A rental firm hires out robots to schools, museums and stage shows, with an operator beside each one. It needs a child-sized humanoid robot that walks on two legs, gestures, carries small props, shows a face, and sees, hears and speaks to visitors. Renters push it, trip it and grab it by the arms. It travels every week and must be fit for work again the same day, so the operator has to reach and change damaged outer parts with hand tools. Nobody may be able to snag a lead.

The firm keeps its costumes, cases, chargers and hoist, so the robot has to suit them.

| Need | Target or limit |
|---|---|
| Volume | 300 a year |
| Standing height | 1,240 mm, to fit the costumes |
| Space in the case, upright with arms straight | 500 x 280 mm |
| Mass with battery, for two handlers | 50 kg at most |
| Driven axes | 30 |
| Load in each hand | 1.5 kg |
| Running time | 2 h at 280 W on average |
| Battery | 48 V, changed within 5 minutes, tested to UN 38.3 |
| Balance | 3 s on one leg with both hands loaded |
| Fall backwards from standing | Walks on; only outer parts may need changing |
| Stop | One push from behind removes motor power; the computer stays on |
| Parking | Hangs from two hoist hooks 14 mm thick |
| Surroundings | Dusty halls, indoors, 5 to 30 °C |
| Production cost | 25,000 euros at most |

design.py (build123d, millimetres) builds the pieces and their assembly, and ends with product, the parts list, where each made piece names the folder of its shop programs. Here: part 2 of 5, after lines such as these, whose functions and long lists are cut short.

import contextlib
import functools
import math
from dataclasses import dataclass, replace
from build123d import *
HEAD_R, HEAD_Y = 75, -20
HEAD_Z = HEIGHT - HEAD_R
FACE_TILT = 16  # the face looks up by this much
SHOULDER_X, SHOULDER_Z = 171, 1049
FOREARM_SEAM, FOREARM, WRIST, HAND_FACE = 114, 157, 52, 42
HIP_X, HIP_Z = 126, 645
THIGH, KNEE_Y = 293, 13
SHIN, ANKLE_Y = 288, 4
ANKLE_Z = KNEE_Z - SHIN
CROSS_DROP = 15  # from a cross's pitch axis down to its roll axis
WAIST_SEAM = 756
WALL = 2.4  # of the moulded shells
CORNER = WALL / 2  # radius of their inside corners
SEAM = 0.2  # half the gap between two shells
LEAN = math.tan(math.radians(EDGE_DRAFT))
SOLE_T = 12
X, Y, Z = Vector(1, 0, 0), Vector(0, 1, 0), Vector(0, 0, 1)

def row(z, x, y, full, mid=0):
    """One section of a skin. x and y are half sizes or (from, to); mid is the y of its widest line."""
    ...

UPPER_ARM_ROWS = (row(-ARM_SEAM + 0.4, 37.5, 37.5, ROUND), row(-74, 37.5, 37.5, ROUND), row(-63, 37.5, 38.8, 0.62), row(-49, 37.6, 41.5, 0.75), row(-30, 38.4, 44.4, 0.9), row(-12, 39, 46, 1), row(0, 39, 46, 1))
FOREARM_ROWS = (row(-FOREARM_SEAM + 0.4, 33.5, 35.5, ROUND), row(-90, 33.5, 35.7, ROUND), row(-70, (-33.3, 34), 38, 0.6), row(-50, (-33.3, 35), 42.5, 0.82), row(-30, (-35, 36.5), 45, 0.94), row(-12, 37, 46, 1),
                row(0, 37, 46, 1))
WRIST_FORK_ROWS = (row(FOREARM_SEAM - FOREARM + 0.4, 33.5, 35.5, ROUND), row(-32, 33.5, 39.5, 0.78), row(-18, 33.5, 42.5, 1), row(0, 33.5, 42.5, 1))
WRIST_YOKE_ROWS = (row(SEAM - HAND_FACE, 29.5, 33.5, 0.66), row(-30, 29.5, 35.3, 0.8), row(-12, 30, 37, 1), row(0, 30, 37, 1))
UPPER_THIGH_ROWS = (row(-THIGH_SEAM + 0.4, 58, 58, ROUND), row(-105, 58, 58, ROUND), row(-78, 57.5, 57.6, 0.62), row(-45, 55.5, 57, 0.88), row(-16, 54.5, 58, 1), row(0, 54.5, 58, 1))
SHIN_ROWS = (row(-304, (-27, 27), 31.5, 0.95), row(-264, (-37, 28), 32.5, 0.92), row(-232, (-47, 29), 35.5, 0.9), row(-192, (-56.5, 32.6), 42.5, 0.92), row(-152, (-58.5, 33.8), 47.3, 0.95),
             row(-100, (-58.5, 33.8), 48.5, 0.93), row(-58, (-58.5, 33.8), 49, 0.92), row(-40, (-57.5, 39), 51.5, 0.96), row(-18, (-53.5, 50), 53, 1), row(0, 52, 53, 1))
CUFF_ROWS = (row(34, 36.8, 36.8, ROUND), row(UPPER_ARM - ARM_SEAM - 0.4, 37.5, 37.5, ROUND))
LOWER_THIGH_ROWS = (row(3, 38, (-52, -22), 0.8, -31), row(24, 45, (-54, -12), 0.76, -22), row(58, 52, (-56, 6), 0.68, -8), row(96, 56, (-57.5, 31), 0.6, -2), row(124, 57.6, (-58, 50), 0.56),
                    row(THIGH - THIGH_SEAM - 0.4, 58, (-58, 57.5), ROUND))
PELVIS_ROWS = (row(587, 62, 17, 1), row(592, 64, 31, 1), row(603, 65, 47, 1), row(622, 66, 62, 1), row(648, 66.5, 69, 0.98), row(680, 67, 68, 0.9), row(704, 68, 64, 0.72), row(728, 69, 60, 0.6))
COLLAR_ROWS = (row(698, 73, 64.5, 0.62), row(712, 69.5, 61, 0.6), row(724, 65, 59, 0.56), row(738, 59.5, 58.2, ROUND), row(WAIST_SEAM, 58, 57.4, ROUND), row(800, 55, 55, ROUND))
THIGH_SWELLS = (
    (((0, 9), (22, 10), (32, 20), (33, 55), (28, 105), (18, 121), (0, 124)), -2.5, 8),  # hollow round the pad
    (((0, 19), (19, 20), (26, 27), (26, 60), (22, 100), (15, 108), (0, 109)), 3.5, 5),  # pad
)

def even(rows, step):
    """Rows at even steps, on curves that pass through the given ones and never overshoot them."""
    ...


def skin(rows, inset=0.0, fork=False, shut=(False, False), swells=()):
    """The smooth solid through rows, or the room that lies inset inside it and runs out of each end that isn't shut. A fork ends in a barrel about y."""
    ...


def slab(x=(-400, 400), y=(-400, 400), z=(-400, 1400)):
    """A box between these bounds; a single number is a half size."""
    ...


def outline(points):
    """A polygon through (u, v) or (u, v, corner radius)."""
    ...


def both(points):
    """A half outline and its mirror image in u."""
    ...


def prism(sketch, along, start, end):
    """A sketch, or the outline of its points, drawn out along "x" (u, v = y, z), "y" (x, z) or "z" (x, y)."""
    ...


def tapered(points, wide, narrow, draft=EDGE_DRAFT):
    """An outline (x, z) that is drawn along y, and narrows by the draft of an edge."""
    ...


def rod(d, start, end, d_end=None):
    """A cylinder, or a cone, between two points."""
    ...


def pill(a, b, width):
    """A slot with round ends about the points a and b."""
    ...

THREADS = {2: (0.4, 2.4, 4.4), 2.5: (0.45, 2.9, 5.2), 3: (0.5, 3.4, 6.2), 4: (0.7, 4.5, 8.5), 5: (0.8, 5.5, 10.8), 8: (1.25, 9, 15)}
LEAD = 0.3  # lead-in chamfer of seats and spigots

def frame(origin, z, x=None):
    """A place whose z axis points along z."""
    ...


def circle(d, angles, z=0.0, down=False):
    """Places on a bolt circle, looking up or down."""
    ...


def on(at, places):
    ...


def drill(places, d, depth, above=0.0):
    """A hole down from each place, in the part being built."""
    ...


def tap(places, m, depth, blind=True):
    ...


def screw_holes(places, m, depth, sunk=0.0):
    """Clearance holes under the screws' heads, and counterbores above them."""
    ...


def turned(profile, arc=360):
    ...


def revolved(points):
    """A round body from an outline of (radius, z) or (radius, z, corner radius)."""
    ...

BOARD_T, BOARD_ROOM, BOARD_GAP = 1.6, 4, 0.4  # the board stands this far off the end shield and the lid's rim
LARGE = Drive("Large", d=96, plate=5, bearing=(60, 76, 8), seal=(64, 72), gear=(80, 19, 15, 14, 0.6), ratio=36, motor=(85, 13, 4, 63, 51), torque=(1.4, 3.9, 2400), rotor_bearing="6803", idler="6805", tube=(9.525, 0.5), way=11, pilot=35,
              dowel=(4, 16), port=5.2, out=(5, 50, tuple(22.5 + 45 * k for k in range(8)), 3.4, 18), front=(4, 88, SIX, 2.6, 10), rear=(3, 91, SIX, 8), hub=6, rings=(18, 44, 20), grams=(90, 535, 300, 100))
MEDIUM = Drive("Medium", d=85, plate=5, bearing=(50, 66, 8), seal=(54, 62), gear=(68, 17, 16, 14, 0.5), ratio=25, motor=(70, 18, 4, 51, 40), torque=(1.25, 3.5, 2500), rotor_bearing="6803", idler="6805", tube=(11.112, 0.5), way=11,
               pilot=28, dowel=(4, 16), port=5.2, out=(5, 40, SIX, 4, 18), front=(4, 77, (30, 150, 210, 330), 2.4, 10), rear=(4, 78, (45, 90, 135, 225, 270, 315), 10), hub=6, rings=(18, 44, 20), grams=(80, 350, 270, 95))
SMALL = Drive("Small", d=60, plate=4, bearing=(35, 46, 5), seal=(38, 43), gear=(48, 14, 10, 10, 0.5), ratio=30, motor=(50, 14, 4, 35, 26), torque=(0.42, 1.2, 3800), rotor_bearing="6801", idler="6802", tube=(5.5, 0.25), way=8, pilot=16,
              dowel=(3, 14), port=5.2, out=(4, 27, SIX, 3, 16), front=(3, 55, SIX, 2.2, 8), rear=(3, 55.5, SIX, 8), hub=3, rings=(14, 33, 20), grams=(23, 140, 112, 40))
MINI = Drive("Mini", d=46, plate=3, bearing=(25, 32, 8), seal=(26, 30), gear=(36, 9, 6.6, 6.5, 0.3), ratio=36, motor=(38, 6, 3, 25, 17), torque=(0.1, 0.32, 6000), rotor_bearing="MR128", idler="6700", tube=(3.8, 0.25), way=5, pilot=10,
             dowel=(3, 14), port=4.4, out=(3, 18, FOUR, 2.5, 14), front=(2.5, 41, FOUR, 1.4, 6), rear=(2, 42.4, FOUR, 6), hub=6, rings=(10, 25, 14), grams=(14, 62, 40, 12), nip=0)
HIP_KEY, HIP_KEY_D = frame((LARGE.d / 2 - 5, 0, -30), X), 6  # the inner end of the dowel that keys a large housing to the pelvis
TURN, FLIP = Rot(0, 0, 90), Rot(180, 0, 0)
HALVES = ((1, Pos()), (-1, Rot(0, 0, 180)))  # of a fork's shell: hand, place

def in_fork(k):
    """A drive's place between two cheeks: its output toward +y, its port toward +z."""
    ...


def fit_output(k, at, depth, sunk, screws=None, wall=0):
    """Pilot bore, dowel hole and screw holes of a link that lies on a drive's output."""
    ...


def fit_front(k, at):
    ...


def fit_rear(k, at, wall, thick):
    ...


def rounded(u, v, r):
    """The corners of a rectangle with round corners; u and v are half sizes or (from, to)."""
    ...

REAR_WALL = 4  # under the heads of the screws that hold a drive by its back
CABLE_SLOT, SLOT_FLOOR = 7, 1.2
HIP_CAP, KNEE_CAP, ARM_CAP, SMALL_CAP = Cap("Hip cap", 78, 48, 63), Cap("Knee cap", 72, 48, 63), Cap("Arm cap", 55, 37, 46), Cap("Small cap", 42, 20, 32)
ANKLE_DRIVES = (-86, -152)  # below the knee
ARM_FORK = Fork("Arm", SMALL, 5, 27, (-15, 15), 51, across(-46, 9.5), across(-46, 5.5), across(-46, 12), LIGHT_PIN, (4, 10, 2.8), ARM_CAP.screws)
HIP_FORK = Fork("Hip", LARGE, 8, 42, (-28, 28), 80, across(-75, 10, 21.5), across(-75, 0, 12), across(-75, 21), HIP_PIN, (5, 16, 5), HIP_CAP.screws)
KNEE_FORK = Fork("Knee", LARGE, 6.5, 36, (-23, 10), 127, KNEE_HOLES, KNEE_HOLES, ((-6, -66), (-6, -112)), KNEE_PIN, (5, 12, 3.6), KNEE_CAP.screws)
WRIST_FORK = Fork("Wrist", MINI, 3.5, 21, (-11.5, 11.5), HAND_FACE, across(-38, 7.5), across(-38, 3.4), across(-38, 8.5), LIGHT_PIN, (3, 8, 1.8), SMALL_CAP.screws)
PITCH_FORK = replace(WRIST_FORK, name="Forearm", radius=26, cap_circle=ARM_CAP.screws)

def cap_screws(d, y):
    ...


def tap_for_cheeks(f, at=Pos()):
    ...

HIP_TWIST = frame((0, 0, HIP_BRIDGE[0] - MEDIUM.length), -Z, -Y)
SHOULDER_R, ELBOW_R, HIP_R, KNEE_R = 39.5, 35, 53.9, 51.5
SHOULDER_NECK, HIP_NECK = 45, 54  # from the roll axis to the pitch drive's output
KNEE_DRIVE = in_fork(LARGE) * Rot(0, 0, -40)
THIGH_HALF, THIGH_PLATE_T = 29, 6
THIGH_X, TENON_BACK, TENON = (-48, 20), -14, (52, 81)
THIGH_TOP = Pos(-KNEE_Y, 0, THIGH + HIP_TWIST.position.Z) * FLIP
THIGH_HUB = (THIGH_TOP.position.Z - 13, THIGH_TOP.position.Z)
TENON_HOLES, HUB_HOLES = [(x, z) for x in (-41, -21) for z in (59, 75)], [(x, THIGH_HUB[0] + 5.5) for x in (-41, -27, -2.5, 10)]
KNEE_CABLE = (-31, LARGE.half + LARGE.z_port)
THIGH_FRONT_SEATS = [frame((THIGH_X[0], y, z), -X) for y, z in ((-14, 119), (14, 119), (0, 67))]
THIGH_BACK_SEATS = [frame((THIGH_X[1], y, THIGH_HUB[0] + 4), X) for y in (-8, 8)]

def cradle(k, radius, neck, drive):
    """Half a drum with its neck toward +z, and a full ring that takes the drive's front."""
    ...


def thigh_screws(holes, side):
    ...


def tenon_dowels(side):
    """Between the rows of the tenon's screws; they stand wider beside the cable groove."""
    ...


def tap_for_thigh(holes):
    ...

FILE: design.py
def make_knee_drum():
    with BuildPart() as drum:
        cradle(LARGE, KNEE_R, [(THIGH_X[0], 15), (THIGH_X[0], TENON[1]), (TENON_BACK, TENON[1]), (TENON_BACK, 15)], KNEE_DRIVE)
        add([slab(y=(s * THIGH_HALF, s * 99), z=(TENON[0], 99)) for s in (1, -1)], mode=Mode.SUBTRACT)
        tap_for_thigh(TENON_HOLES)
        drill(tenon_dowels(1) + tenon_dowels(-1), 4, 5)
        add(prism(pill((KNEE_CABLE[0], 20), (KNEE_CABLE[0], 90), CABLE_SLOT + 3), "y", -LARGE.half, KNEE_CABLE[1] + 2), mode=Mode.SUBTRACT)
        screw_holes(THIGH_FRONT_SEATS[2:], 3, TENON_BACK - THIGH_X[0])
    return drum.part


def make_thigh_hub():
    with BuildPart() as hub:
        add(slab(THIGH_X, THIGH_HALF, THIGH_HUB))
        add(slab((THIGH_X[0], THIGH_X[0] + 4), THIGH_HALF, (113, THIGH_HUB[0])))
        fit_output(MEDIUM, THIGH_TOP, 13, 9)
        tap_for_thigh(HUB_HOLES)
        screw_holes(THIGH_FRONT_SEATS[:2], 3, 4)
        tap(THIGH_BACK_SEATS, 3, 7)
    return hub.part


def thigh_plate(side):
    front, back = THIGH_X
    y = side * THIGH_HALF, side * (THIGH_HALF + THIGH_PLATE_T)
    with BuildPart() as plate:
        add(prism([(front, TENON[0] + 0.5, 4), (TENON_BACK, TENON[0] + 0.5, 4), (TENON_BACK, 68, 20), (back - 2, 122, 20), (back - 2, THIGH_HUB[1], 4), (front, THIGH_HUB[1], 4)], "y", *y))
        add(prism([(front + 10, 86, 7), (-15, 86, 7), (7, 122, 7), (front + 10, 122, 7)], "y", *y), mode=Mode.SUBTRACT)
        screw_holes(thigh_screws(TENON_HOLES + HUB_HOLES, side), 5, 3.2, 3)
        drill(tenon_dowels(side), 4, 0, above=THIGH_PLATE_T)
    return plate.part


WRIST_PITCH_FORK, WRIST_YAW_FORK = TURN * Rot(0, 180, 0), Pos(0, 0, -WRIST)


def make_wrist_block():
    """Holds the pitch drive and, across it, the yaw drive; their leads slide in along two grooves, and meet at a plug in the slot between them."""
    half, end = MINI.half - 0.5, 28.5
    with BuildPart() as block:
        add(prism(pill((0, 0), (0, -2 * WRIST), 2 * half), "x", -end, end))
        add(prism(both([(half, 30), (half, -28, 12), (end, -38, 12), (end, -WRIST - end, end - 0.5)]), "y", -half, half), mode=Mode.INTERSECT)
        for at in (WRIST_PITCH_FORK, WRIST_YAW_FORK):
            drill([at * frame((0, -half, 0), -Y)], MINI.d + 0.8, 2 * half - MINI.plate)
            drill([at * frame((0, -half, MINI.d / 2 + 0.6), -Y)], CABLE_SLOT, half + 3.5, above=3)
            fit_front(MINI, at * in_fork(MINI))
        add(WRIST_PITCH_FORK * prism(pill((-15, WRIST / 2), (15, WRIST / 2), CABLE_SLOT), "y", -end, 6), mode=Mode.SUBTRACT)
    return block.part


# ---------------------------------------------------------------- Cross joints of ankles and waist
# Their frames lie on the pitch axis, with +y to the back. Two cranks push and pull two rods.
PIN_D, PIN_L, BUSH = 10, 45, (12, 10, 18, 1)  # bush: diameter, length, flange, its thickness
PITCH_PIN, ROLL_PIN = frame((-PIN_L / 2, 0, 0), X), frame((0, PIN_L / 2, -CROSS_DROP), -Y)
CLEVIS, EAR, POST = 15.5, 23.5, 8  # half gap, half width over the ears, half width of the rod post
PITCH_LOCK, ROLL_LOCK = frame((19.5, -PIN_D / 2, 0), -Y), frame((PIN_D / 2, 19.5, -CROSS_DROP), X)  # where set screws bear on the pins
CRANK_R, CRANK_T, CRANK_BOSS, CRANK_Y = 28, 4.4, 6.4, 20
ROD_END_H, ROD_D, ROD_THREAD = 27, 6.35, 9
ROD_PIN_D, ROD_PIN_SHORT, ROD_PIN_THREAD, WASHER = 7.938, 0.4, 10.5, (5.3, 10, 1)  # one 5/16 inch pin through the post carries both lower balls; its ends stay so far inside them
UPPER_BALL, LOWER_BALL = (11.1, 8, 18, 6, 5), (17.5, 18, 23, 5.5, ROD_PIN_D)  # ball, its width, eye, its width, bore
BALL_X, BALL_Y = POST + LOWER_BALL[1] / 2, CRANK_Y + CRANK_BOSS + UPPER_BALL[1] / 2
SPINE_Y = (-12, CRANK_Y - 0.5)
PELVIS_TOP = 57
WAIST_Z = HIP_Z + PELVIS_TOP + MEDIUM.length + 43
WAIST_DISC, WAIST_DISC_D = (-43, -36), 114.5
HEEL_BALL, WAIST_BALL = Vector(BALL_X, 32, -5), Vector(21.5, BALL_Y, -25.5)  # the left rod's lower ball
# For each rod: (its side, the drive's place, the crank's angle above level)
ANKLE_CRANKS = [(s, frame((0, CRANK_Y, SHIN + z), Y, X) * Rot(0, 0, 30), 8) for s, z in zip((1, -1), ANKLE_DRIVES)]
WAIST_CRANKS = [(s, frame((s * (BALL_X + CRANK_R), CRANK_Y, 56), Y, -s * X), 180) for s in (1, -1)]
KNEE_FRAME = Pos(0, KNEE_Y - ANKLE_Y, SHIN) * TURN
BETWEEN_DRIVES = SHIN + sum(ANKLE_DRIVES) / 2
SHIN_PANEL_SEATS = [frame((x, SPINE_Y[0], z), -Y) for x, z in ((-18, BETWEEN_DRIVES), (18, BETWEEN_DRIVES), (-10, 99), (10, 99))]
CALF_SEATS = [frame((0, SPINE_Y[1], z), Y) for z in (BETWEEN_DRIVES, 99)]
FOOT_PLATE = (SOLE_T, SOLE_T + 7)
CLEVIS_SCREWS = [frame((0, ANKLE_Y + y, FOOT_PLATE[0] + 3), -Z) for y in (-16, 6, 30)]
SOLE_SCREWS = [frame((x, y, SOLE_T - 4), -Z) for x, y in ((-22, -80), (22, -80), (-14, 58), (14, 58))]
WAIST_OUT_SCREWS = circle(MEDIUM.out[1], (30, 150, 210, 330), MEDIUM.out[3])
SPINE_TOP = 91
TRAY_SEAT = 2.2  # under the screws' heads, which end 1 below the face that the pack slides on
TRAY_SCREWS = [Pos(x, 2, WAIST_Z + SPINE_TOP + TRAY_SEAT) for x in (-72, -8, 8, 72)]


def crank_place(side, drive, angle):
    return frame(drive.position, Y, (side * math.cos(math.radians(angle)), 0, math.sin(math.radians(angle))))


def rod_line(crank, ball):
    """The centres of a rod's upper and lower ball."""
    return (crank_place(*crank) * Pos(CRANK_R, 0, BALL_Y - CRANK_Y)).position, Vector(crank[0] * ball.X, ball.Y, ball.Z)


def rod_profile(crank, ball):
    upper, lower = rod_line(crank, ball)
    length = (upper - lower).length - 2 * ROD_END_H
    end = [(0, -ROD_THREAD), (5, -ROD_THREAD, 0.5), (5, -1.5), (3.9, -1.5), (3.9, 0), (ROD_D, 0)]
    return end + [(p[0], length - p[1], *p[2:]) for p in end[::-1]]


def push_rod(crank, ball):
    """Its rod ends are set square in a jig, and locked with adhesive."""
    with BuildPart() as part:
        add(turned(rod_profile(crank, ball)))
    return part.part


def rod_pin_ends(ball):
    return [frame((0, 0, s * (ball.X + LOWER_BALL[1] / 2 - ROD_PIN_SHORT)), s * Z) for s in (1, -1)]


def rod_pin(ball):
    """Ground shaft, solid where it leaves the post. It takes the rods' shear and bending; the screws in its ends only keep the balls on."""
    ends = rod_pin_ends(ball)
    low, high = sorted(p.position.Z for p in ends)
    with BuildPart() as pin:
        add(turned([(0, low), (ROD_PIN_D, low, LEAD), (ROD_PIN_D, high, LEAD), (0, high)]))
        tap(ends, 5, ROD_PIN_THREAD)
    return pin.part


def make_ankle_rod_pin():
    return rod_pin(HEEL_BALL)


def make_waist_rod_pin():
    return rod_pin(WAIST_BALL)


def make_crank():
    with BuildPart() as crank:
        add(rod(37, (0, 0, 0), (0, 0, CRANK_T)))
        add(prism([(7.6, -16.8), (CRANK_R + 6.5, -4.6, 6), (CRANK_R + 6.5, 4.6, 6), (7.6, 16.8)], "z", 0, CRANK_T))
        add(rod(8, (CRANK_R, 0, 0), (CRANK_R, 0, CRANK_BOSS)))
        fit_output(SMALL, Pos(), CRANK_T, CRANK_T)
        tap([Pos(CRANK_R, 0, CRANK_BOSS)], 5, CRANK_BOSS, blind=False)
    return crank.part


CROSS_HALF = CLEVIS - BUSH[3] - 0.1
BUSH_PLACES = [frame(s * CROSS_HALF * v - Z * drop, s * v) for v, drop in ((X, 0), (Y, CROSS_DROP)) for s in (1, -1)]


def make_cross():
    r, middle = 9.5, -CROSS_DROP / 2
    with BuildPart() as cross:
        add(prism(both([(r, r, r - 0.5), (r, middle + 2, 3.5), (CROSS_HALF, middle + 2), (CROSS_HALF, -CROSS_DROP - r)]), "x", -CROSS_HALF, CROSS_HALF))
        add(prism(both([(CROSS_HALF, r), (CROSS_HALF, middle - 2), (r, middle - 2, 3.5), (r, -CROSS_DROP - r, r - 0.5)]), "y", -CROSS_HALF, CROSS_HALF), mode=Mode.INTERSECT)
        drill(BUSH_PLACES[::2], BUSH[0], 2 * CROSS_HALF)
    return cross.part


def roll_ears(floor, ball, top):
    """The two ears of the roll pin; the rear one is also the post for the rods."""
    back, post = ball.Y + POST, ball.X - LOWER_BALL[1] / 2
    add(prism([(-EAR, floor), (-EAR, POST - CROSS_DROP), (-CLEVIS, POST - CROSS_DROP), (-CLEVIS, floor)], "x", -POST, POST))
    add(prism([(CLEVIS, floor), (CLEVIS, top), (back, top), (back, floor)], "x", -post, post))
    drill([frame((0, -EAR, -CROSS_DROP), -Y)], PIN_D, EAR + back)
    drill([frame((post, ball.Y, ball.Z), X)], ROD_PIN_D, 2 * post)
    tap([ROLL_LOCK * Pos(0, 0, 3)], 3, 4, blind=False)


def make_ankle_clevis():
    floor = FOOT_PLATE[1] - ANKLE_Z
    with BuildPart() as clevis:
        add(prism([(-EAR, floor), (-EAR, -20), (-CLEVIS, -20), (-CLEVIS, -28, 3.5), (CLEVIS, -28, 3.5), (CLEVIS, -20), (EAR, -20), (EAR, floor)], "x", -POST, POST))
        roll_ears(floor, HEEL_BALL, HEEL_BALL.Z + POST)
        tap([Pos(0, p.position.Y - ANKLE_Y, floor) * FLIP for p in CLEVIS_SCREWS], 5, 13)
    return clevis.part


def make_foot_plate():
    with BuildPart() as plate:
        add(prism(both([(30, -104, 22), (38, -60, 40), (27, 68, 16)]), "z", *FOOT_PLATE))
        add(prism(rounded(16, (-92, -32), 8), "z", FOOT_PLATE[0] + 3, FOOT_PLATE[1]), mode=Mode.SUBTRACT)
        screw_holes(CLEVIS_SCREWS, 5, 4, 3)
        tap(on(Pos(0, 0, 4), SOLE_SCREWS), 4, 7, blind=False)
    return plate.part


def make_waist_base():
    with BuildPart() as base:
        add(rod(WAIST_DISC_D, (0, 0, WAIST_DISC[0]), (0, 0, WAIST_DISC[1])))
        add(slab(POST, (CLEVIS, EAR), (WAIST_DISC[1], POST - CROSS_DROP)))
        roll_ears(WAIST_DISC[1], WAIST_BALL, WAIST_BALL.Z + POST)
        post = WAIST_BALL.X - LOWER_BALL[1] / 2
        add([prism(rounded((s * post, s * WAIST_DISC_D), (WAIST_BALL.Y - 11, WAIST_BALL.Y + 11), 8.5), "z", WAIST_DISC[1] - 2, WAIST_DISC[1]) for s in (1, -1)], mode=Mode.SUBTRACT)  # under the rods' eyes
        fit_output(MEDIUM, Pos(0, 0, WAIST_DISC[0]), 7, 3, WAIST_OUT_SCREWS)
    return base.part


def spine(front, side, throat, cranks):
    """A block that holds two drives by their fronts, and ends in the ears of the pitch pin."""
    add(prism(both([(0, throat), (CLEVIS, throat, 7), (CLEVIS, -10), (EAR, -10), *front])[1:], "y", *SPINE_Y))
    add(prism(side, "x", -100, 100), mode=Mode.INTERSECT)
    drill([frame((EAR, 0, 0), X)], PIN_D, 2 * EAR)
    tap([PITCH_LOCK * Pos(0, 0, 7)], 3, 8, blind=False)
    for _, drive, _ in cranks:
        drill([drive * Pos(0, 0, SMALL.z_front)], SMALL.d + 0.6, 30)
        fit_front(SMALL, drive)


def make_shin_spine():
    top, (front, back) = SHIN - KNEE_R - 1.5, SPINE_Y
    with BuildPart() as part:
        spine([(EAR, 56, 40), (LARGE.half, 118, 40), (LARGE.half, top)], [(front, -10, 9), (8, -10, 9), (8, 45, 30), (back, 92), (back, top), (front, top)], 44, ANKLE_CRANKS)
        add(prism(both([(16, 51, 7), (22, 91, 7)]), "y", *SPINE_Y), mode=Mode.SUBTRACT)
        tap_for_cheeks(KNEE_FORK, KNEE_FRAME)
        screw_holes(SHIN_PANEL_SEATS, 3, back - front)
        tap(CALF_SEATS, 3, 7)
        tap([KNEE_FRAME * half * ankle_seat(hand) for hand, half in HALVES], 2.5, EAR - CLEVIS, blind=False)
    return part.part


def make_waist_spine():
    front, back = SPINE_Y
    with BuildPart() as part:
        spine([(EAR, 20, 7), (80, 22, 30), (80, SPINE_TOP)], [(front, -10, 9), (8, -10, 9), (8, 23), (back, 23), (back, SPINE_TOP), (front, SPINE_TOP)], 18, WAIST_CRANKS)
        tap(on(Pos(0, 0, -WAIST_Z - TRAY_SEAT), TRAY_SCREWS), 5, 10.5)
    return part.part


def make_rod_end(size):
    ball, _, eye, width, _ = size
    with BuildPart() as body:
        add(rod(eye, (0, -width / 2, 0), (0, width / 2, 0)))
        add(turned([(0, -ROD_END_H), (8, -ROD_END_H), (8, -15), (width - 0.5, -11), (width - 0.5, -8), (0, -8)]))
        drill([Pos(0, 0, -ROD_END_H) * FLIP], 5, ROD_THREAD + 1)
        Sphere(ball / 2 + 0.03, rotation=(90, 0, 0), mode=Mode.SUBTRACT)
    return body.part


def make_rod_ball(size):
    """The wide ball's necks flare to a foot."""
    d, width, *_, bore = size
    with BuildPart() as ball:
        Sphere(d / 2)
        add(turned([(0, -9), (bore + 4, -9), (bore + 2, -7.5), (bore + 2, 7.5), (bore + 4, 9), (0, 9)]))
        Box(d, d, width, mode=Mode.INTERSECT)
        Cylinder(bore / 2, width, mode=Mode.SUBTRACT)
    return ball.part


def make_set_screw(length):
    with BuildPart() as screw:
        add(turned([(0, 0), (3, 0), (3, -length, 0.35), (0, -length)]))
        with BuildSketch():
            RegularPolygon(0.75, 6, major_radius=False)
        extrude(amount=-0.4 * length, mode=Mode.SUBTRACT)
    return screw.part


def make_bush():
    d, length, collar, thick = BUSH
    with BuildPart() as bush:
        add(turned([(PIN_D + 0.06, thick), (collar, thick), (collar, 0), (d, 0), (d, thick - length, LEAD), (PIN_D + 0.06, thick - length)]))
    return bush.part


# ---------------------------------------------------------------- Pelvis and torso frame
STRAP, STRAP_EAR, STRAP_SEAT = (3, 50), 57.5, 13.5  # each strap grips both bands of its drive, against the leg's bending
STRAP_SCREWS = [frame((x, s * 52.5, -STRAP_SEAT), -Z) for x in (8.5, 32, 44) for s in (1, -1)]
LEG_PLUG_Z, PELVIS_HALF = 48.5, 46
WAIST_DRIVE = frame((0, 0, PELVIS_TOP + MEDIUM.length), Z, X)
PELVIS_TABS = [Pos(s * 40, 38, PELVIS_TOP) for s in (1, -1)]
IMU_PLACE = frame((0, PELVIS_HALF, 50), Y, X)
IMU_SCREWS = [Pos(s * 11, 0, 4) for s in (1, -1)]


def hip_drive(s):
    return frame((s * (HIP_X - HIP_NECK), 0, HIP_Z), s * X, Z)


def make_pelvis_block():
    with BuildPart() as block:
        add(prism(both([(STRAP_EAR, 0.5), (STRAP_EAR, 16), (PELVIS_HALF, 36, 12), (PELVIS_HALF, PELVIS_TOP)]), "x", -STRAP[1], STRAP[1]))
        add([rod(LARGE.d, (-60, 0, 0), (60, 0, 0)), slab(x=STRAP[0] + 0.5, z=(0, 4)), rod(56, (0, 0, 0), (0, 0, PELVIS_TOP - 3))], mode=Mode.SUBTRACT)
        add([prism(pill((s * 10.5, LEG_PLUG_Z), (s * 17.5, LEG_PLUG_Z), 10), "y", -PELVIS_HALF, -16) for s in (1, -1)], mode=Mode.SUBTRACT)  # ways to the legs' plugs
        fit_rear(MEDIUM, WAIST_DRIVE, REAR_WALL, 40)
        drill([Pos(0, 0, -HIP_Z) * hip_drive(s) * HIP_KEY for s in (1, -1)], HIP_KEY_D, 0, above=20)
        tap([strap * p * Pos(0, 0, -STRAP_SEAT - 0.5) for strap in (Pos(), Rot(0, 0, 180)) for p in STRAP_SCREWS], 4, 12.2)
        tap(PELVIS_TABS + on(Rot(0, 0, 180), PELVIS_TABS), 3, 7)
        tap(on(IMU_PLACE * Pos(0, 0, -4), IMU_SCREWS), 3, 5.5)
    return block.part


def make_hip_strap():
    with BuildPart() as strap:
        with BuildSketch(Plane.YZ.offset(STRAP[0])) as shape:
            Circle(LARGE.d / 2 + 4)
            Rectangle(2 * STRAP_EAR, 2 * STRAP_SEAT + 2)
            fillet(shape.vertices().filter_by(lambda v: abs(v.X) < STRAP_EAR - 1 and v.Y < -1), 5)
        extrude(amount=STRAP[1] - STRAP[0])
        add([rod(LARGE.d, (0, 0, 0), (60, 0, 0)), slab(z=(-0.5, 60))], mode=Mode.SUBTRACT)
        screw_holes(STRAP_SCREWS, 4, STRAP_SEAT, 20)
    return strap.part


TRAY = (WAIST_Z + SPINE_TOP, WAIST_Z + SPINE_TOP + 6)
# The pack holds 13 x 3 cells 21700 along y, in two blocks of five staggered rows of four (99 x 98 x 73 each). Its protection board, socket, guide holes and grip lie in the deck above them.
BATTERY, BATTERY_DECK = (52, (-44, 108), (TRAY[1], TRAY[1] + 120)), 18  # half width, y, z
DECK_Z = BATTERY[2][1] - 1 - BATTERY_DECK / 2
TRAY_BACK, BATTERY_LIP = 98, 6
# A fin of each side plate carries a rubber bumper out beyond pack and stop button, so that a fall on the back goes into the frame.
GUARD_Y, GUARD_Z, GUARD_R = 113, (938, 1048), 14
BUMPER_T, BUMPER_WALL, BUMPER_LAP = 12, 3, 14
SIDE_OUT = SHOULDER_X - SHOULDER_NECK - SMALL.length
SIDE_IN, SIDE_MID, SIDE_Y, SIDE_TOP = SIDE_OUT - 8, SIDE_OUT - 4, (-48, 70), SHOULDER_Z + 34
SHELF, BEAM_Y, BEAM_TOP, PANEL_Y = (BATTERY[2][1] + 2, BATTERY[2][1] + 8), (-18, 2), 1086, (SIDE_Y[0] - 4, SIDE_Y[0])
SIDE_FEET = (40, 56)
PANEL_FEET = [frame((x, PANEL_Y[0], sum(TRAY) / 2), -Y) for x in (-52, 0, 52)]
POWER_BOARD, POWER_HOLES = (96, 90), [(x, y) for x in (-43, 43) for y in (-40, 40)]
POWER_PLACE = Pos(0, 14, SHELF[1] + 3)
EYE_X, EYE_Z = 89, 1125
HEAD_FRAME = Pos(0, HEAD_Y, HEAD_Z) * TURN
HEAD_FORK = Pos(0, HEAD_Y, HEAD_Z) * Rot(-90 - FACE_TILT, 0, 0) * TURN
FACE_PLACE = HEAD_FRAME.inverse() * HEAD_FORK
NECK_D, NECK_TOP, NECK_FOOT = 30, -56, 8
HEAD_DRIVE = frame((0, 0, NECK_TOP), -Z, X)  # rides in the head, with its output on the neck
HEAD_BASE = (NECK_TOP + 0.5, NECK_TOP + 8.5)
NECK_SCREWS = [frame((BEAM_Y[1] - HEAD_Y + NECK_FOOT, y, BEAM_TOP - HEAD_Z - 7), X) for y in (-18.5, 18.5)]
CHEST_SEATS = [frame((s * 72, PANEL_Y[0], z), -Y) for s in (1, -1) for z in (928, 1002)]
BACK_SEATS = [frame((s * SIDE_MID, SIDE_Y[1], z), Y) for s in (1, -1) for z in (922, 1064)]
BATTERY_SEATS = [frame((s * 36, TRAY_BACK, sum(TRAY) / 2), Y) for s in (1, -1)]
BATTERY_PINS = [frame((s * 41, PANEL_Y[0], DECK_Z), Y) for s in (1, -1)]  # guide the pack onto its socket and carry its nose
SPEAKER_X, SPEAKER_Z, SENSOR_Z, COMPUTER_Z = 89, 1046, 1037, 962
COMPUTER_HOLES, LIDAR_HOLES = [(x, y) for x in (-43, 43) for y in (-29, 29)], [(-18, 0), (18, 0)]
PANEL_WAY, ARM_WAY = (41, 1049), (46, 1065)  # windows for the computer's leads (x, z) and for the arms' (y, z), which pass with their plugs on
COMPUTER, FINS = (100, 72, 16), (44, 31, 40)  # the fins' half length, half width and top
FAN, FAN_T, FAN_X = 40, 10, 58
DUCT_WALL, DUCT_LUG, DUCT_HOLES = 1.6, 2.4, [(x, 989) for x in (-69, 69)]
DUCT_MOUTH, DUCT_SCOOP = 79, ((895, -79, 101), (1003, -89, 112.5))  # floor and roof of a scoop behind a vent: z, front, side
BRAKE_SCREWS = [Pos(s * 9.15, s * 9.9, 2) for s in (1, -1)]  # of a 25 W resistor in an aluminium case
SOCKET_PLACE, SOCKET_SCREWS = frame((0, PANEL_Y[1], DECK_Z), Y, X), [Pos(s * 20, 0, 2) for s in (1, -1)]


def shoulder_drive(side):
    return frame((side * (SHOULDER_X - SHOULDER_NECK), 0, SHOULDER_Z), side * X, Y)


def brake_place(side):
    return frame((side * SIDE_OUT, -20, 972), side * X, Y)


def fan_place(side):
    """Both fans blow toward -x, out of the face with the struts: the left one pushes and the right one draws."""
    return frame((side * (FAN_X + FAN_T / 2) - FAN_T / 2, PANEL_Y[0] - FAN / 2, COMPUTER_Z), X, Y)


def on_panel(x, z):
    return frame((x, PANEL_Y[0], z), -Y, X)


def side_screws(side):
    """Places of the screws that hold a side plate to: tray, beam, front panel, shelf."""
    x = side * SIDE_MID
    return ([frame((x, y, TRAY[0]), -Z) for y in SIDE_FEET], [Pos(x, y, SIDE_TOP + 10) for y in (-14.4, -6.5)], [frame((x, PANEL_Y[0], z), -Y) for z in (936, 1056)],
            [frame((side * SIDE_OUT, 48.5, sum(SHELF) / 2), side * X)])


def shelf_dowels(side):
    return [frame((side * SIDE_IN, y, sum(SHELF) / 2), side * X) for y in (-20, 30)]


def side_plate(side):
    x = side * SIDE_IN, side * SIDE_OUT
    feet, beam, panel, shelf = side_screws(side)
    fin = [(SIDE_Y[1], GUARD_Z[0], 7), (GUARD_Y, GUARD_Z[0], GUARD_R), (GUARD_Y, GUARD_Z[1], GUARD_R), (SIDE_Y[1], GUARD_Z[1], 7)]
    with BuildPart() as plate:
        add(prism([(SIDE_Y[0], TRAY[1]), (SIDE_Y[1], TRAY[1]), *fin, (SIDE_Y[1], SIDE_TOP, 14), (SIDE_Y[0], SIDE_TOP, 14)], "x", *x))
        add([prism(rounded(y, z, 8), "x", *x) for y, z in (((4, 56), (934, 1008)), ((68, 101), (950, 988)), ((68, 101), (998, 1036)))], mode=Mode.SUBTRACT)
        tap(on(brake_place(side) * Pos(0, 0, -2), BRAKE_SCREWS), 3, 8, blind=False)
        fit_rear(SMALL, shoulder_drive(side), REAR_WALL, 8)
        for places, wall in ((feet, 6), (beam, 10), (panel, 4)):
            tap([p * Pos(0, 0, -wall) for p in places], 4, 11.2)
        tap([p for p in BACK_SEATS if p.position.X * side > 0], 3, 7)
        screw_holes(shelf, 3, 8)
        drill([frame((x[1], *ARM_WAY), side * X)], 16, 8)
        drill(shelf_dowels(side), 3.1, 0, above=8)
    return plate.part


def make_battery_tray():
    with BuildPart() as tray:
        add(prism(both([(66, SIDE_Y[0]), (80, -12, 8), (80, 20, 8), (66, 70, 8), (46, TRAY_BACK)]), "z", *TRAY))
        add(prism(rounded(36, (26, 82), 8), "z", *TRAY), mode=Mode.SUBTRACT)
        screw_holes(TRAY_SCREWS, 5, TRAY_SEAT, TRAY[1] - TRAY[0] - TRAY_SEAT)
        screw_holes(side_screws(1)[0] + side_screws(-1)[0], 4, 6)
        tap(BATTERY_SEATS, 3, 7.2)
        tap([p * Pos(0, 0, -4) for p in PANEL_FEET], 3, 9.2)
    return tray.part

def make_shelf():
    with BuildPart() as shelf:
        add(slab(SIDE_IN, (-32, 60), SHELF))
        add(prism(rounded(34, (-16, 44), 8), "z", *SHELF), mode=Mode.SUBTRACT)
        add([POWER_PLACE * rod(7, (x, y, -3), (x, y, 0)) for x, y in POWER_HOLES])
        tap([POWER_PLACE * Pos(x, y) for x, y in POWER_HOLES], 3, 9, blind=False)
        tap([p * Pos(0, 0, -8) for side in (1, -1) for p in side_screws(side)[3]], 3, 9.2)
        drill(shelf_dowels(1) + shelf_dowels(-1), 3, 5)
    return shelf.part


def make_shoulder_beam():
    """Ties the side plates, and carries the lifting rings and the head."""
    with BuildPart() as beam:
        add(prism(both([(40, BEAM_TOP - 14), (50, SIDE_TOP, 7), (80, SIDE_TOP, 7), (EYE_X, 1105, 7), (EYE_X, EYE_Z + 8), (72, EYE_Z + 8), (72, SIDE_TOP + 10, 7), (42, SIDE_TOP + 10), (32, BEAM_TOP, 7)]), "y", *BEAM_Y))
        screw_holes(side_screws(1)[1] + side_screws(-1)[1], 4, 10)
        tap([HEAD_FRAME * p * Pos(0, 0, -NECK_FOOT) for p in NECK_SCREWS], 4, 9.2)
        tap([eye_place(side) for side in (1, -1)], 8, EYE_X - 72, blind=False)
    return beam.part


def eye_place(side):
    return frame((side * EYE_X, sum(BEAM_Y) / 2, EYE_Z), side * X, Z)


def make_front_panel():
    """Carries computer, air duct, lidar, speakers and the chest shell."""
    with BuildPart() as panel:
        add(prism(both([(80, TRAY[0] - 1, 6), (80, 1016, 8), (106, 1030, 8), (106, 1064, 12)]), "y", *PANEL_Y))
        add([prism(pill((s * PANEL_WAY[0] - 3, PANEL_WAY[1]), (s * PANEL_WAY[0] + 3, PANEL_WAY[1]), 15), "y", *PANEL_Y) for s in (1, -1)], mode=Mode.SUBTRACT)
        add(prism(rounded(32, (936, 976), 8), "y", *PANEL_Y), mode=Mode.SUBTRACT)
        screw_holes(side_screws(1)[2] + side_screws(-1)[2], 4, 4)
        screw_holes(CHEST_SEATS + PANEL_FEET + [on_panel(x, COMPUTER_Z + z) for x, z in COMPUTER_HOLES] + [on_panel(x, SENSOR_Z + z) for x, z in LIDAR_HOLES], 3, 4)
        tap(on(SOCKET_PLACE * Pos(0, 0, -2), SOCKET_SCREWS) + [on_panel(*hole) for hole in DUCT_HOLES], 3, 4, blind=False)
        drill(BATTERY_PINS, 4, 0, above=4)
    return panel.part


def make_neck():
    """Lies on the shoulder beam, and is screwed to its back."""
    x, z, half = BEAM_Y[1] - HEAD_Y, BEAM_TOP - HEAD_Z, 25.5
    with BuildPart() as neck:
        add(slab((-NECK_D / 2 - 2, x + NECK_FOOT), half, (z, z + 6)))
        add(slab((x, x + NECK_FOOT), half, (z - 14, z)))
        add(rod(NECK_D, (0, 0, z), (0, 0, NECK_TOP)))
        fit_output(MINI, HEAD_DRIVE, NECK_TOP - z, NECK_TOP - z)
        screw_holes(NECK_SCREWS, 4, NECK_FOOT)
    return neck.part


def head_base_screws(side):
    return [frame((x, side * WRIST_FORK.outer, sum(HEAD_BASE) / 2), side * Y) for x in (-21, 21)]


def head_cheek_screws(side):
    return head_base_screws(side) + [FACE_PLACE * frame((x, side * WRIST_FORK.outer, z), side * Y) for x, z in WRIST_FORK.holes]


def make_head_base():
    with BuildPart() as base:
        add(prism(rounded(27, MINI.half, 3), "z", *HEAD_BASE))
        drill([HEAD_DRIVE * Pos(0, 0, MINI.z_front)], MINI.d + 0.6, 8)
        fit_front(MINI, HEAD_DRIVE)
        tap([p * Pos(0, 0, -WRIST_FORK.thick) for side in (1, -1) for p in head_base_screws(side)], 3, 7.7)
    return base.part


def make_head_cheek():
    """Stands on the head's base, and carries a shell and the display's plate."""
    (top, _, high), (front, _, low) = ((FACE_PLACE * Pos(x, 0, 0.5 - HAND_FACE)).position for x in (-13, 13))
    with BuildPart() as cheek:
        add(prism([(-26, HEAD_BASE[0], 3), (26, HEAD_BASE[0], 3), (20, 22, 18), (top, high, 3), (front, low, 3)], "y", MINI.half, WRIST_FORK.outer))
        add(prism(rounded(15, (-44, -15), 7), "y", MINI.half, WRIST_FORK.outer), mode=Mode.SUBTRACT)
        screw_holes(head_cheek_screws(1), 3, WRIST_FORK.thick)
        tap(on(FACE_PLACE, cap_screws(SMALL_CAP.screws, WRIST_FORK.outer)), 2.5, WRIST_FORK.thick, blind=False)
    return cheek.part


def make_power_board():
    with BuildPart() as board:
        add(prism(rounded(POWER_BOARD[0] / 2, POWER_BOARD[1] / 2, 3), "z", 0, BOARD_T))
        drill([Pos(x, y, BOARD_T) for x, y in POWER_HOLES], 3.2, BOARD_T)
    return board.part


# ---------------------------------------------------------------- Moulded shells
@dataclass
class Moulding:
    """A shell that is cut from a skin. body(inset) gives the skin, and keep the share of it that lies before the parting."""

    body: object
    pull: Vector
    keep: object
    bosses: tuple = ()  # grow from the inside of the wall
    ribs: tuple = ()  # likewise, but stand in a notch
    outside: tuple = ()  # windows, recesses and screw wells
    inside: tuple = ()  # holes for inserts
    pads: tuple = ()  # stand proud of the skin
    wall: float = WALL
    recess: tuple = ()  # for a cap
    drilled: tuple = ()  # after moulding


def moulded(m):
    with BuildPart() as shell:
        add(m.body(0))
        if m.pads:
            add(m.pads)
        add(m.keep.fuse(*m.ribs) if m.ribs else m.keep, mode=Mode.INTERSECT)
        add(m.body(m.wall).cut(*m.bosses, *m.ribs) if m.bosses or m.ribs else m.body(m.wall), mode=Mode.SUBTRACT)
        for cutters in (m.recess, m.outside, m.inside, m.drilled):
            if cutters:
                add(cutters, mode=Mode.SUBTRACT)
    return shell.part


def drafted(at, d, start, end):
    """A round boss or pin that widens from start to end."""
    return at * rod(d, (0, 0, start), (0, 0, end), d + 2 * abs(end - start) * math.tan(math.radians(0.8)))


def well(seat, reach, m=3):
    """For a screw that goes in from outside: its boss."""
    _, hole, head = THREADS[m]
    return drafted(seat, head + 3.6, 0, reach), [drafted(seat, head, 2.5, reach), seat * rod(hole, (0, 0, -1), (0, 0, 3))]


def insert_boss(seat, reach, depth):
    """A boss for a brass insert M3, and its cored hole."""
    return drafted(seat, 7.6, 0, reach), seat * rod(4.05, (0, 0, -1), (0, 0, depth), 4.05 - 2 * LEAN * (depth + 1))


def wells(seats, reach, m=3):
    made_up = [well(seat, reach, m) for seat in seats]
    return [boss for boss, _ in made_up], [hole for _, holes in made_up for hole in holes]


def insert_bosses(seats, depths):
    return [list(group) for group in zip(*(insert_boss(seat, depth + 12, depth) for seat, depth in zip(seats, depths)))]


# Caps hide the screws of the shells.
CAP_T, CAP_DOME, CAP_FLOOR, CAP_BARB = 1.8, 1.3, (-3.1, -1.5), 0.32
CAP_ARM = (6, 1)  # width, thickness
CAP_RIM = 3  # a groove sets off a rim of this width
CAP_HOOK = CAP_FLOOR[0] - CAP_BARB  # the barb's crest; its back is a ramp of 45 degrees, which draws the cap in and lets it be prised off
LEDGES = {"shoulder": 42.4, "elbow": 42.2, "wrist pitch": 38.4, "wrist yaw": 34.5, "hip": 54.2, "knee": 49.7, "ear": 71.2}  # where each cap's rim lies, from the fork's middle
SHELL_SCREWS = {"shoulder": 8, "elbow": 8, "wrist pitch": 10, "wrist yaw": 6, "hip": 14, "knee": 10}  # lengths


def cap_slot(c):
    """Half the width of the gaps between a cap's arms."""
    return round(c.skirt / 2 * math.sin(math.pi / 4 - CAP_ARM[0] / c.skirt), 1)


def cap(c):
    r, skirt, inner = c.d / 2, c.skirt / 2, c.skirt / 2 - CAP_ARM[1]
    barb, low = c.snap / 2 + CAP_BARB, CAP_HOOK
    rim = [(r - CAP_RIM - 0.6, CAP_T), (r - CAP_RIM, CAP_T - 0.4), (r - CAP_RIM + 0.6, CAP_T)] * (c is not SMALL_CAP) + [(r - 1.2, CAP_T)]
    with BuildPart() as part:
        with BuildSketch(Plane.XZ):
            with BuildLine():
                TangentArc((0, CAP_T + CAP_DOME), rim[0], tangent=(1, 0))
                Polyline(*rim, (r, 0.8), (r, 0), (skirt, 0), (skirt, low + barb - skirt), (barb, low), (barb, low - 0.1), (skirt, low - 0.7), (inner + 0.06, low - 0.7), (inner, 0.6), (0, 1), (0, CAP_T + CAP_DOME))
            make_face()
        revolve(axis=Axis.Z)
        add([Rot(0, 0, a) * slab(barb + 1, cap_slot(c), (-9, -0.2)) for a in (0, 90)], mode=Mode.SUBTRACT)  # leaves four snap arms
        if c is not SMALL_CAP:
            add(prism(pill((-0.06 * c.d, 0.31 * c.d), (0.06 * c.d, 0.31 * c.d), 0.06 * c.d), "z", CAP_T + 0.2, 9), mode=Mode.SUBTRACT)  # zero mark
    return part.part


def make_hip_cap():
    return cap(HIP_CAP)


def make_knee_cap():
    return cap(KNEE_CAP)


def make_arm_cap():
    return cap(ARM_CAP)


def make_small_cap():
    return cap(SMALL_CAP)


def cap_place(joint):
    return frame((0, LEDGES[joint], 0), Y, -X)


def cap_seat(c, joint):
    """The pad under a cap, and the recess in it."""
    at = cap_place(joint)
    recess = turned([(0, CAP_FLOOR[0] - 0.5), (c.snap, CAP_FLOOR[0] - 0.5), (c.snap, CAP_FLOOR[1]), (c.d - 3, CAP_FLOOR[1]), (c.d - 2.9, 0), (c.d + 0.5, 0), (c.d + 2.5, 9), (0, 9)])
    return drafted(at, c.d + 1.6, CAP_FLOOR[0], 9), at * recess


def notched(gap, depths, radius, fall=0.4):
    """What lies before a fork's parting, less the notch for the drum; depths are on the -x and the +x side, and its floor falls toward the seam."""
    def side(depth, start, end):
        return prism([(SEAM, -400), (SEAM, -depth - fall), (gap, -depth, radius), (gap, 99), (99, 99), (99, -400)], "x", start, end)

    return side(depths[0], -99, 99) if depths[0] == depths[1] else side(depths[0], -99, 1).fuse(side(depths[1], 1, 99))


def ledge(rim, tip, high):
    """A rib from a notch's rim toward the drum, which shuts the view into the limb."""
    def edge(y, thick, share):
        end = [a + share * (b - a) for a, b in zip(rim, tip)]
        return Wire.make_polygon([(x, y, z) for x, z in (rim, end, (end[0], end[1] - thick), (rim[0], rim[1] - thick))])

    return Solid.make_loft([Pos(0, 0, -1.3) * edge(2 * SEAM, 3, 0.95), edge(high, 5.6, 1)], ruled=True)


LIP_T, LIP_LAP, LIP_PLAY = 1.2, 3, 0.2


def seam_lip(body, side, *levels):
    """Laps under the other half's edge along the seam on that side of x, so that the halves stay in line"""

    def edge(z):
        wall = max(side * p.X for p, _ in body(WALL).find_intersection_points(Axis((0, LIP_LAP, z), X)))
        outer, inner = wall - LIP_PLAY, wall - LIP_PLAY - LIP_T
        return Wire.make_polygon([(side * x, y, z) for x, y in ((inner, -LIP_LAP), (outer, -LIP_LAP), (outer + 0.06, 2 * SEAM), (wall + 1, 2 * SEAM), (wall + 1, 24), (inner - 0.8, 24))])

    return Solid.make_loft([edge(z) for z in levels], ruled=True)


THIGH_GATE, SHIN_GATE = (58.2, -100), (58.5, -50)  # x, z


def gate_land(gate, side):
    """A flat at the seam, on which the gate is cut off"""
    x, z = gate
    return slab((side * (x - 1.5), side * x), (-1, 2.8), (z - 2.3, z + 2.3))


def end_draft(z, way):
    """Gives its draft to a shell's end at z; the shell lies above it (way 1) or below."""
    return prism(both([(0, z + 0.05 * way), (99, z + (0.05 + 99 * LEAN) * way), (99, z - 20 * way)]), "x", -99, 99)


def fork_shell(rows, f, c, joint, keep, outside=(), ribs=()):
    pad, recess = cap_seat(c, joint)
    seats, high = cap_screws(c.screws, f.outer), LEDGES[joint] + CAP_FLOOR[0] - f.outer
    return Moulding(lambda inset: skin(rows, inset, fork=True), Y, keep, [pad, *(drafted(s, 6.4, 0, high + 1) for s in seats)], ribs,
                    [*(drafted(s, 2.8, -1, high + 3) for s in seats), end_draft(rows[0][0], 1), *outside], recess=[recess])


def index_rib(start, end, top):
    """On the crest of a fork, for setting the joint's zero."""
    return tapered(both([(0.8, top - 5), (0.8, top)]), start, end)


# Notches for the drums: half width, depths on the -x and the +x side, corner radius
SHOULDER_NOTCH, ELBOW_NOTCH, HIP_NOTCH = (33, (47, 31), 13), (33, (50, 24), 12), (37, (78, 58), 23)
PITCH_NOTCH, YOKE_NOTCH = (29.2, (35, 35), 9), (26.3, (32, 32), 8)


def handed(notch, hand):
    gap, depths, radius = notch
    return notched(gap, depths[::hand], radius)


def upper_arm_shell(hand):
    return replace(fork_shell(UPPER_ARM_ROWS, ARM_FORK, ARM_CAP, "shoulder", handed(SHOULDER_NOTCH, hand)), pads=[index_rib(32, 36, SHOULDER_R - 1.5)])


def forearm_shell(hand):
    rows = FOREARM_ROWS if hand > 0 else tuple((z, -x1, -x0, *rest) for z, x0, x1, *rest in FOREARM_ROWS)
    return fork_shell(rows, ARM_FORK, ARM_CAP, "elbow", handed(ELBOW_NOTCH, hand))


def wrist_fork_shell():
    return fork_shell(WRIST_FORK_ROWS, PITCH_FORK, ARM_CAP, "wrist pitch", notched(*PITCH_NOTCH))


def wrist_yoke_shell():
    return fork_shell(WRIST_YOKE_ROWS, WRIST_FORK, SMALL_CAP, "wrist yaw", notched(*YOKE_NOTCH))


THIGH_SLOT, THIGH_SLOT_Z, THIGH_GROOVE_Z = 8.5, -108, -141
THIGH_WINDOW = frame((0, 54.8, THIGH_SLOT_Z), Y, X)
THIGH_SHELL_SCREWS = on(HIP_TWIST, MEDIUM.front_screws)  # hold a foot at the lower end of each half to the yaw drive's front
HIP_INWARD = 15  # a leg rolls in until its cover nears the pelvis; 12.5 degrees bring the foot under the body


def pitch_drive_room(hand):
    rim = HIP_NECK - LARGE.z_front - 0.7
    return Rot(0, -hand * (90 + HIP_INWARD), 0) * turned([(0, HIP_NECK - 1), (LARGE.nose - 4, HIP_NECK - 1), (LARGE.d + 1.6, rim), (LARGE.d + 1.6, 90), (0, 90)])


def upper_thigh_shell(hand):
    slot = prism(pill((-THIGH_SLOT, THIGH_SLOT_Z), (THIGH_SLOT, THIGH_SLOT_Z), THIGH_SLOT), "y", 48, 70)
    groove = turned([(114.8, THIGH_GROOVE_Z), (120, THIGH_GROOVE_Z + 2.2), (120, THIGH_GROOVE_Z - 2.2)])
    marks = [slab((x - 2, x + 2), (48, 70), (THIGH_GROOVE_Z + 3, THIGH_GROOVE_Z + 4.5)) for x in (-19, 19)]
    shell = fork_shell(UPPER_THIGH_ROWS, HIP_FORK, HIP_CAP, "hip", handed(HIP_NOTCH, hand).cut(pitch_drive_room(hand)), [slot, Rot(0, 0, -90) * groove, *marks], [ledge((hand * 60, -64), (hand * 43.5, -36), 52)])
    seat = THIGH_SHELL_SCREWS[0].position.Z
    foot = tapered(both([(28, seat - 0.3), (28, seat + MEDIUM.front[3] + 0.3)]), 66, 24).cut(rod(MEDIUM.nose + 0.4, (0, 0, seat - 2), (0, 0, seat + 5)))
    holes = [p * rod(THREADS[4][1], (0, 0, 1), (0, 0, -4)) for p in THIGH_SHELL_SCREWS if p.position.Y > 0]
    return replace(shell, bosses=[*shell.bosses, foot], ribs=[*shell.ribs, seam_lip(shell.body, 1, -106, -152)], pads=[index_rib(36, 41, HIP_R), gate_land(THIGH_GATE, -hand)], drilled=holes)


def make_thigh_window():
    with BuildPart() as window:
        extrude(pill((-THIGH_SLOT, 0), (THIGH_SLOT, 0), THIGH_SLOT - 0.06), WINDOW_T)
    return window.part


def shin_skin(hand=1):
    rows = SHIN_ROWS if hand > 0 else tuple((z, -x1, -x0, *rest) for z, x0, x1, *rest in SHIN_ROWS)
    return lambda inset: skin(rows, inset, fork=True)


def shin_panel_edge(grow):
    return [(-99, -53 + grow), (-51 + grow, -53 + grow, 4), (-48 + grow, -170, 150), (-37 + grow, -235 - grow), (-99, -235 - grow)]


def shin_tongue(grow):
    return prism(rounded(16 + grow, (-260, -218 + grow), 5), "x", -120, 0)


def calf_edge(grow):
    return [(99, -62 + grow), (21 - grow, -62 + grow, 6), (21 - grow, -212)]


ANKLE_CAP_Y, ANKLE_CAP_Z = 31.6, -277


def ankle_cap_place(hand):
    return frame((-4 * hand, ANKLE_CAP_Y, ANKLE_CAP_Z), Y, Z)


def ankle_seat(hand):
    """Where a shin shell's lower end is screwed to the spine's ear, under the ankle cap"""
    return frame((-6.5 * hand, EAR, ANKLE_CAP_Z + 6), Y)


def ankle_cap_outline(grow):
    return pill((-9, 0), (9, 0), 14 + 2 * grow)


def make_ankle_cap():
    with BuildPart() as part:
        extrude(ankle_cap_outline(0), WINDOW_T)
    return part.part


KNEE_NOTCH, ANKLE_WINDOW = (37, (42, 57), 23), (12, (-330, -262), 3)  # half width; depths, or z from and to; corner radius
SHIN_HEEL = [*calf_edge(SEAM + 0.5), (10, -248, 40), (7, -300, 13), (-22, -300, 10), (-40, -270), (-99, -270), (-99, -400), (99, -400)]


def shin_shell(hand):
    keep = notched(*KNEE_NOTCH).cut(tapered(SHIN_HEEL, -1, 110), prism(rounded(*ANKLE_WINDOW), "x", -99, 0), prism(pill((0, -233), (0, -243), 6), "x", -99, 0))
    cutters = [tapered(shin_panel_edge(SEAM + 0.3), 50, -1).cut(shin_tongue(-SEAM))]
    if hand < 0:
        keep, cutters = keep.mirror(Plane.YZ), [c.mirror(Plane.YZ) for c in cutters]
    shell = fork_shell(SHIN_ROWS, KNEE_FORK, KNEE_CAP, "knee", keep, cutters, [ledge((hand * -61, -48), (hand * -49, -20), 47)])
    pad, recess = (flared(ankle_cap_place(hand), ankle_cap_outline, *levels) for levels in (((3, -0.8), (1.2, 1.4)), ((0.1, 0), (0.2, 4))))
    boss, holes = well(ankle_seat(hand), 9, 2.5)
    lip = seam_lip(shin_skin(hand), -hand, *((-248, -260) if hand > 0 else (-220, -228)))
    return replace(shell, body=shin_skin(hand), bosses=[*shell.bosses, boss], ribs=[*shell.ribs, lip], outside=[*shell.outside, *holes], pads=[pad, gate_land(SHIN_GATE, -hand)], recess=[*shell.recess, recess])


def shin_panel():
    bosses, holes = insert_bosses(on(KNEE_FRAME.inverse(), SHIN_PANEL_SEATS), (33, 33, 31, 31))
    facet = prism([(-62, -190), (-54.1, -200), (-46.9, -232), (-62, -232)], "y", -40, 40)
    return Moulding(shin_skin(), -X, prism(shin_panel_edge(-SEAM), "y", -99, 99).cut(shin_tongue(SEAM)), ribs=bosses, outside=[facet], inside=holes)


def calf_panel():
    bosses, holes = wells(on(KNEE_FRAME.inverse(), CALF_SEATS), 30)
    return Moulding(shin_skin(), X, prism([*calf_edge(-SEAM), (99, -212)], "y", -99, 99), ribs=bosses, outside=holes)


def before(rows, side):
    """What lies in front of (side -1) or behind the widest line of a skin."""
    line = [(r[6] - 0.8 + side * SEAM, r[0]) for r in even(rows, 12)]
    line = [p for k, p in enumerate(line) if k in (0, len(line) - 1) or abs(line[k - 1][0] - line[k + 1][0]) > 0.01]
    low, high = (line[0][0], line[0][1] - 60), (line[-1][0], line[-1][1] + 60)
    return prism([low, *line[1:-1], (line[-1][0], line[-1][1] + 0.5), high, (side * 300, high[1]), (side * 300, low[1])], "x", -300, 300)


KNEE_ROOM = rod(117, (-99, KNEE_Y, 0), (99, KNEE_Y, 0))
THIGH_FRAME = Pos(0, KNEE_Y, 0) * TURN


def thigh_front_shell():
    bosses, holes = insert_bosses(on(THIGH_FRAME, THIGH_FRONT_SEATS), (19, 19, 20))
    corners = prism(both([(90, -9), (90, 39)]), "y", -70, -30).cut(prism(both([(35, 3.6, 22), (52, 40)]), "y", -80, -20))  # round off the tip over the knee
    return Moulding(lambda inset: skin(LOWER_THIGH_ROWS, inset, swells=THIGH_SWELLS), -Y, before(LOWER_THIGH_ROWS, -1).cut(KNEE_ROOM, corners), bosses, outside=[end_draft(LOWER_THIGH_ROWS[-1][0], -1)], inside=holes)


def thigh_back_shell():
    bosses, holes = wells(on(THIGH_FRAME, THIGH_BACK_SEATS), 32)
    return Moulding(lambda inset: skin(LOWER_THIGH_ROWS, inset), Y, before(LOWER_THIGH_ROWS, 1), bosses, outside=[*holes, prism(pill((KNEE_Y, 0), (200, 0), 117), "x", -99, 99), end_draft(LOWER_THIGH_ROWS[-1][0], -1)])


def elbow_cuff():
    """The half on the +x side; its lower edge rises outward by the draft."""
    edge = Solid.extrude(Plane.YZ * outline([(-50, 82), (1, 39.5, 25), (50, 39.5), (50, 0), (-50, 0)]).face(), Vector(60, 0, 60 * LEAN))
    return Moulding(lambda inset: skin(CUFF_ROWS, inset), X, slab(x=(SEAM, 99)), outside=[edge, TURN * end_draft(CUFF_ROWS[-1][0], -1)], wall=2.7)


def saddle(lift):
    """All that lies above the pelvis's upper edge, which is low in front and high at the sides."""
    return rod(2 * (SADDLE_R - lift), (0, -200, SADDLE_Z + SADDLE_R), (0, 200, SADDLE_Z + SADDLE_R))


SADDLE_Z, SADDLE_R, TRIM = 702, 146, 4
HEM_Z, HEM_R = 846, 260


def pelvis_shell():
    top = HIP_Z + PELVIS_TOP
    tabs = [Pos(p.position.X, 0, top) * tapered([(-6, -0.25), (6, -0.25), (6, 2.7), (-6, 2.7)], 70, 33) for p in PELVIS_TABS]
    slots = [prism(pill((p.position.X, 20), (p.position.X, p.position.Y), 3.4), "z", top - 1, top + 4) for p in PELVIS_TABS]
    vents = [rod(1.4, (x, 20, z), (x, 70, z), 2.6) for z, half in ((597, 20), (593.5, 10)) for x in range(-half, half + 1, 5)]
    edge = rod(2 * SADDLE_R, (0, 0, SADDLE_Z + SADDLE_R), (0, 99, SADDLE_Z + SADDLE_R), 2 * (SADDLE_R + 99 * LEAN))
    return Moulding(lambda inset: skin(PELVIS_ROWS, inset, shut=(True, False)).cut(end_draft(PELVIS_ROWS[0][0] + inset, 1)), Y, slab(y=(SEAM, 200)).cut(rod(LARGE.d + 2, (-200, 0, HIP_Z), (200, 0, HIP_Z))), tabs, outside=[edge, *vents], inside=slots)


COLLAR_SEAT = HIP_Z + PELVIS_TOP + MEDIUM.length + MEDIUM.z_front
COLLAR_NECK_D = 92  # under the black waist


def waist_collar():
    def body(inset):
        step, top, neck = WAIST_SEAM - 0.4 - inset, COLLAR_SEAT + WALL - inset, COLLAR_NECK_D / 2 - inset
        skirt = skin(COLLAR_ROWS, inset).cut(slab(z=(step, 900))).solid()
        if inset:
            skirt = skirt.fillet(CORNER, skirt.faces().sort_by(Axis.Z)[-1].edges())
        return skirt.fuse(revolved([(0, step - 2), (neck + 5, step - 2), (neck + 5, step), (neck + 0.35, step, CORNER + inset), (neck, top, CORNER + WALL - inset), (0, top)]))

    holes = [Pos(0, 0, HIP_Z) * WAIST_DRIVE * p * rod(4.5, (0, 0, 1), (0, 0, -4)) for p in MEDIUM.front_screws]
    return Moulding(body, Z, saddle(TRIM), outside=[rod(MEDIUM.nose + 0.4, (0, 0, COLLAR_SEAT - 1), (0, 0, COLLAR_SEAT + 9)), *holes])


def trim_ring():
    rows = (row(696, 70.3, 66.3, 0.65), row(730, 69.5, 64.5, 0.65))
    return Moulding(lambda inset: skin(rows, inset), Z, saddle(0.2), outside=[saddle(TRIM)], wall=6)


BOOT_T = 2
